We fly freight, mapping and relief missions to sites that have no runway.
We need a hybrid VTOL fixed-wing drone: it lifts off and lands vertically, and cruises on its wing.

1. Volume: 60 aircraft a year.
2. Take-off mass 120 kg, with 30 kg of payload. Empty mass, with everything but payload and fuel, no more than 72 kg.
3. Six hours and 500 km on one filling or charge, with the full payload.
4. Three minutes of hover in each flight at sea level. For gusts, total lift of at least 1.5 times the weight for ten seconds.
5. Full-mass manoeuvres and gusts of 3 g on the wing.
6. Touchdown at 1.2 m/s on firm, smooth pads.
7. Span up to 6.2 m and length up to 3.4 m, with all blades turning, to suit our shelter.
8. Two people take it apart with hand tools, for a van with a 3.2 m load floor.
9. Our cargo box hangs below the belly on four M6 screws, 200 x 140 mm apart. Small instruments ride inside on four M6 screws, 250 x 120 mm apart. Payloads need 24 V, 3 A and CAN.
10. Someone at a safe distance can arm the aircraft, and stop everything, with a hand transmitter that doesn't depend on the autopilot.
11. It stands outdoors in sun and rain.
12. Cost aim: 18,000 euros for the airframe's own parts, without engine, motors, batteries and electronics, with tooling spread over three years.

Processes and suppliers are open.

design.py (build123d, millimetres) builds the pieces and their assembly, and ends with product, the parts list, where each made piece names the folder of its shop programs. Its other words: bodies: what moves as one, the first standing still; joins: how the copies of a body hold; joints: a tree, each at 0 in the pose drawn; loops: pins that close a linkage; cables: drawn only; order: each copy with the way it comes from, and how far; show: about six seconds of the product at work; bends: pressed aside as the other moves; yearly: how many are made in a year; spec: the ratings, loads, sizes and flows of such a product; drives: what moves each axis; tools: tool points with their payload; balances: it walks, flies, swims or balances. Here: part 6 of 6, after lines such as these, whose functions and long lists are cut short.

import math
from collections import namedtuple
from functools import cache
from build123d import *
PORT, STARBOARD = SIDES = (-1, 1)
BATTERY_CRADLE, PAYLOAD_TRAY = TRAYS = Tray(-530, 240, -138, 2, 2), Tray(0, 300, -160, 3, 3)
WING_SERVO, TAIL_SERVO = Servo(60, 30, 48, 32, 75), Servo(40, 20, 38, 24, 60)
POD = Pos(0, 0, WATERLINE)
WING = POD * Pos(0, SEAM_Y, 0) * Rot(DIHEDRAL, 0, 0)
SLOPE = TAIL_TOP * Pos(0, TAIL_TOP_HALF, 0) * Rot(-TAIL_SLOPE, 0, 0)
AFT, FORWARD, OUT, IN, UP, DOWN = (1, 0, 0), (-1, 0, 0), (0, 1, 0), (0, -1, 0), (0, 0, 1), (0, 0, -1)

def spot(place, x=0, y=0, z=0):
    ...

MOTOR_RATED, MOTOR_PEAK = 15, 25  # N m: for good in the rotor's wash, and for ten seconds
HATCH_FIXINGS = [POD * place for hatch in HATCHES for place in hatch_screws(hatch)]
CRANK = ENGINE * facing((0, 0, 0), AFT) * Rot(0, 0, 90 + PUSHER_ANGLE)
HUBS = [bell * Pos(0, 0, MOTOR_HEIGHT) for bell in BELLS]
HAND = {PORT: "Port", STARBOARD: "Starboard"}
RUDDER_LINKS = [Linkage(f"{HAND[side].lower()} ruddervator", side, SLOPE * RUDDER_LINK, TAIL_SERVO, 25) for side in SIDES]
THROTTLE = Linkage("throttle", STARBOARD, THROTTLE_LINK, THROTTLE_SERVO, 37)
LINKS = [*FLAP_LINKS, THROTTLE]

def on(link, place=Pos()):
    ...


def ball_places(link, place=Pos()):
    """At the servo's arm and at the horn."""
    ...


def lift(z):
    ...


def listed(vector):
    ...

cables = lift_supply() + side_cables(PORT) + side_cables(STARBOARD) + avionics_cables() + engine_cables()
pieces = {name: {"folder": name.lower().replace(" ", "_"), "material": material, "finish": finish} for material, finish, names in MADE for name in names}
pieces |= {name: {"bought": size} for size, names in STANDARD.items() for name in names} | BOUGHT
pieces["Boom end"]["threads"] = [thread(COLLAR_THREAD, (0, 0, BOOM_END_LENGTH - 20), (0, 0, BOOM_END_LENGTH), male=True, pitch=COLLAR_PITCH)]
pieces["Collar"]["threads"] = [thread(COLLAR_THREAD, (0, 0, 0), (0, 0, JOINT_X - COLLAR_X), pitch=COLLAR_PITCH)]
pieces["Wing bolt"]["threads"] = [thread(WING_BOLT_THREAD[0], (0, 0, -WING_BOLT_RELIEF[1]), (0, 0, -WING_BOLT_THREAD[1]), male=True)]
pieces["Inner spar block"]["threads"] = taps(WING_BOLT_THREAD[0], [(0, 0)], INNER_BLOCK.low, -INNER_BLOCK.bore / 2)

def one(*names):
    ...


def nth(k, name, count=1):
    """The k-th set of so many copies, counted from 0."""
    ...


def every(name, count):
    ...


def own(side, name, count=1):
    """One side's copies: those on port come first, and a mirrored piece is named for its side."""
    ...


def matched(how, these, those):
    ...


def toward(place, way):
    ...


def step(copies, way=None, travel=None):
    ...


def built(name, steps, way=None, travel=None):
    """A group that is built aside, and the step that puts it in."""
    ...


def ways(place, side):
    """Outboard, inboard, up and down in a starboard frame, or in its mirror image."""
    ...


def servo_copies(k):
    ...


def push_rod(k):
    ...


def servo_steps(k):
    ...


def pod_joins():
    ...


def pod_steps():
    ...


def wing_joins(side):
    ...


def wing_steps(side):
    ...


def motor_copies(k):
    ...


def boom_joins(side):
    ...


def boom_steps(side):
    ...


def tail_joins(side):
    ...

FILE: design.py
def slope_steps(side):
    name, (out, inboard, up, down), k = HAND[side].lower(), ways(SLOPE, side), 2 + (side == STARBOARD)
    flap_skins, ribs = own(side, "Ruddervator skin", 4), own(side, "Slope rib", 2)
    lower, upper = (flap_skins[:2], flap_skins[2:])[::-side]
    flap = [step(lower), step(own(side, "Ruddervator end rib", 2) + own(side, "ruddervator horn rib"), up, 50), step(upper, up, 30), step(nth(k, "Thrust collar", 2), FORWARD, 30)]
    spigot = [step(own(side, "Tail spigot")), step(own(side, "Tail plug"), FORWARD, 40), step(own(side, "Collar"), AFT, 120)]
    pod = [step(own(side, "tail pod")), *built(f"{name} spigot", spigot, FORWARD, 100), step(own(side, "Tail cone"), AFT, 25)]
    bay = [step(own(side, "ruddervator servo frame")), step(nth(k, "Servo tray insert", 4), down, 15)]
    slope = [
        step(own(side, "Slope spar")), step(own(side, "Tail hinge rib"), out, 450), step(ribs[:1], inboard, 250), step(ribs[1:], out, 250),
        step(own(side, "tail elbow"), inboard, 80), *built(f"{name} tail pod", pod, out, 110), step(own(side, "Tail web", 2), up, 40),
        *built(f"{name} slope skin", [step(own(side, "slope lower skin")), *built(f"{name} ruddervator bay", bay, up, 30)], down, 50),
        step(own(side, "Slope upper skin"), up, 50),
        *built(f"{name} ruddervator", flap, AFT, 120), step(own(side, "Ruddervator hinge rod"), out, 900),
        *servo_steps(k),
    ]
    return built(f"{name} slope", slope, (0, side, 0), 70)


# The tail slides home with its collars drawn back, and each is then turned on by itself; the order puts both in one move
def tail_steps():
    top = [
        step(one("Tail top spar")), *(step(own(side, "Tail top rib"), (0, side, 0), 170) for side in SIDES),
        step(nth(0, "Tail top skin"), UP, 30), step(nth(1, "Tail top skin"), DOWN, 30), *slope_steps(PORT), *slope_steps(STARBOARD),
    ]
    return [*built("tail", top, AFT, 70), *(step(own(side, "Collar set screw"), ways(WING, side)[3], 20) for side in SIDES)]


ROTORS = [nth(0, "Anticlockwise rotor"), nth(0, "Clockwise rotor"), nth(1, "Clockwise rotor"), nth(1, "Anticlockwise rotor")]


def closing_steps():
    cradle = [step(one("Battery cradle")), step(one("Battery mat"), UP, 80), step(every("Battery pad", 2), UP, 70), step(every("Lift battery", 2), UP, 70), {"put": every("Battery strap", 2), "in_place": "tied"}]
    tray = [step(one("Payload tray")), step(every("Cargo post", 4), DOWN, 10), step(every("Cargo post screw", 4), UP, 25)]
    steps = [
        *built("batteries", cradle, DOWN, 240), *built("payload tray", tray, DOWN, 130), step(every("Tray screw", 8), DOWN, 130),
        step(one("Battery hatch"), DOWN, 50),
        *built("payload hatch", [step(one("Payload hatch")), step(one("Hatch grommet"), DOWN, 12)], DOWN, 50),
        *(step([screw], toward(place, UP), 20) for screw, place in zip(every("Hatch screw", 8), HATCH_FIXINGS)),
    ]
    for k, hub in enumerate(HUBS):
        steps += [step(copies, toward(hub, UP), 35) for copies in (ROTORS[k], nth(k, "Rotor plate"), nth(k, "Rotor screw", 4))]
    return steps + [step(copies, AFT, 50) for copies in (one("Pusher propeller"), one("Pusher plate"), every("Pusher screw", 6))]


# ---------------------------------------------------------------- what moves

ROTOR_NAMES = [f"{HAND[side].lower()} {end} rotor" for side in SIDES for end in ("front", "rear")]


def hinge(name, place, axis, on_body="frame", swing=None):
    return {"name": name, "type": "hinge", "on": on_body, "moves": name, "at": listed(place.position), "axis": toward(place, axis), **({"range": [-swing, swing]} if swing else {})}


def surface_copies(k):
    side = LINKS[k].side
    if LINKS[k] == THROTTLE:
        return one("Throttle shaft") + nth(5, "Arm screw")
    skins = [copy for name in ("Aileron skin A", "Aileron skin B", "Aileron spar", "aileron horn rib", "Aileron middle rib", "aileron tip rib") for copy in own(side, name)]
    if LINKS[k] in RUDDER_LINKS:
        skins = own(side, "Ruddervator skin", 4) + own(side, "Ruddervator end rib", 2) + own(side, "ruddervator horn rib")
    return skins + nth(k, "Horn screw") + nth(k, "Horn nut")


bodies = {"frame": one("Pod lower skin"), "pusher": one("Crankshaft", "Pusher propeller", "Pusher plate") + every("Pusher screw", 6)}
joints, loops = [hinge("pusher", CRANK, UP)], []
drives = [{"joint": "pusher", "by": one("Crankcase", "Crankshaft"), "rated": 20, "peak": 22, "speed": 45000}]
for k, name in enumerate(ROTOR_NAMES):
    bodies[name] = motor_copies(k)[-2:] + ROTORS[k] + nth(k, "Rotor plate") + nth(k, "Rotor screw", 4)
    joints.append(hinge(name, HUBS[k], UP))
    drives.append({"joint": name, "by": nth(k, "Motor stator") + nth(k, "Motor magnet ring"), "rated": MOTOR_RATED, "peak": MOTOR_PEAK, "speed": 42000})
for k, link in enumerate(LINKS):
    servo, push, (at_arm, at_horn) = f"{link.name} servo", f"{link.name} rod", ball_places(link)
    bodies[servo] = servo_copies(k)[1:] + nth(2 * k, "Rod end ball") + nth(k, "Arm screw")
    bodies[push] = push_rod(k) + nth(k, "Rod end", 2) + nth(k, "Jam nut", 2)
    bodies[link.name] = surface_copies(k) + nth(2 * k + 1, "Rod end ball")
    pivot = on(link, lift(-2 * link.servo.arm * (link == THROTTLE)))
    joints += [hinge(servo, on(link, Pos(-link.servo.link, 0, 0)), OUT, swing=link.swing), hinge(push, at_arm, OUT, servo), hinge(link.name, pivot, OUT)]
    loops.append({"between": [push, link.name], "at": listed(at_horn.position), "axis": toward(at_horn, OUT)})
    rated, peak, speed = (3, 8, 350) if link.servo == WING_SERVO else (1.5, 4, 400)
    drives.append({"joint": servo, "by": servo_copies(k), "rated": rated, "peak": peak, "speed": speed})


def flight(seconds, rotors, pusher, roll=0, pitch=0, yaw=0, throttle=0):
    turns = {name: 360 * rotors * hand for name, hand in zip(ROTOR_NAMES, (1, -1, -1, 1))} | {"pusher": -360 * pusher}
    angles = dict(zip((f"{link.name} servo" for link in LINKS), (roll, -roll, pitch + yaw, pitch - yaw, throttle)))
    return {"move": turns | angles, "seconds": seconds, "steady": True}


product = {
    "name": "Hybrid VTOL fixed-wing drone",
    "yearly": 60,
    "pieces": pieces,
    "bodies": bodies,
    "joins": pod_joins() + [join for side in SIDES for part in (wing_joins, boom_joins, tail_joins) for join in part(side)] + matched("glue", *zip(every("Tail top skin", 2))),
    "joints": joints,
    "loops": loops,
    "drives": drives,
    "tools": [{"on": "Payload tray-1", "at": listed(spot(POD, PAYLOAD_TRAY.x, 0, PAYLOAD_TRAY.floor)), "payload_kg": 30}],
    "bends": [["Throttle boot-1", "Throttle push rod-1"]],
    "balances": True,
    "cables": cables,
    "order": pod_steps() + [s for part in (wing_steps, boom_steps) for side in SIDES for s in part(side)] + tail_steps() + closing_steps(),
    "show": [
        flight(1.2, 4, 1, throttle=-30), flight(1.2, 9, 4, pitch=-15, throttle=35), flight(1, 11, 8, roll=20, throttle=35),
        flight(1, 11, 12, roll=-20, yaw=22, throttle=10), flight(0.8, 11, 15, pitch=22), flight(0.8, 11, 18),
    ],
    "spec": {"grams": 72000, "size": [2940, 5500, None], "volts": 89},
}
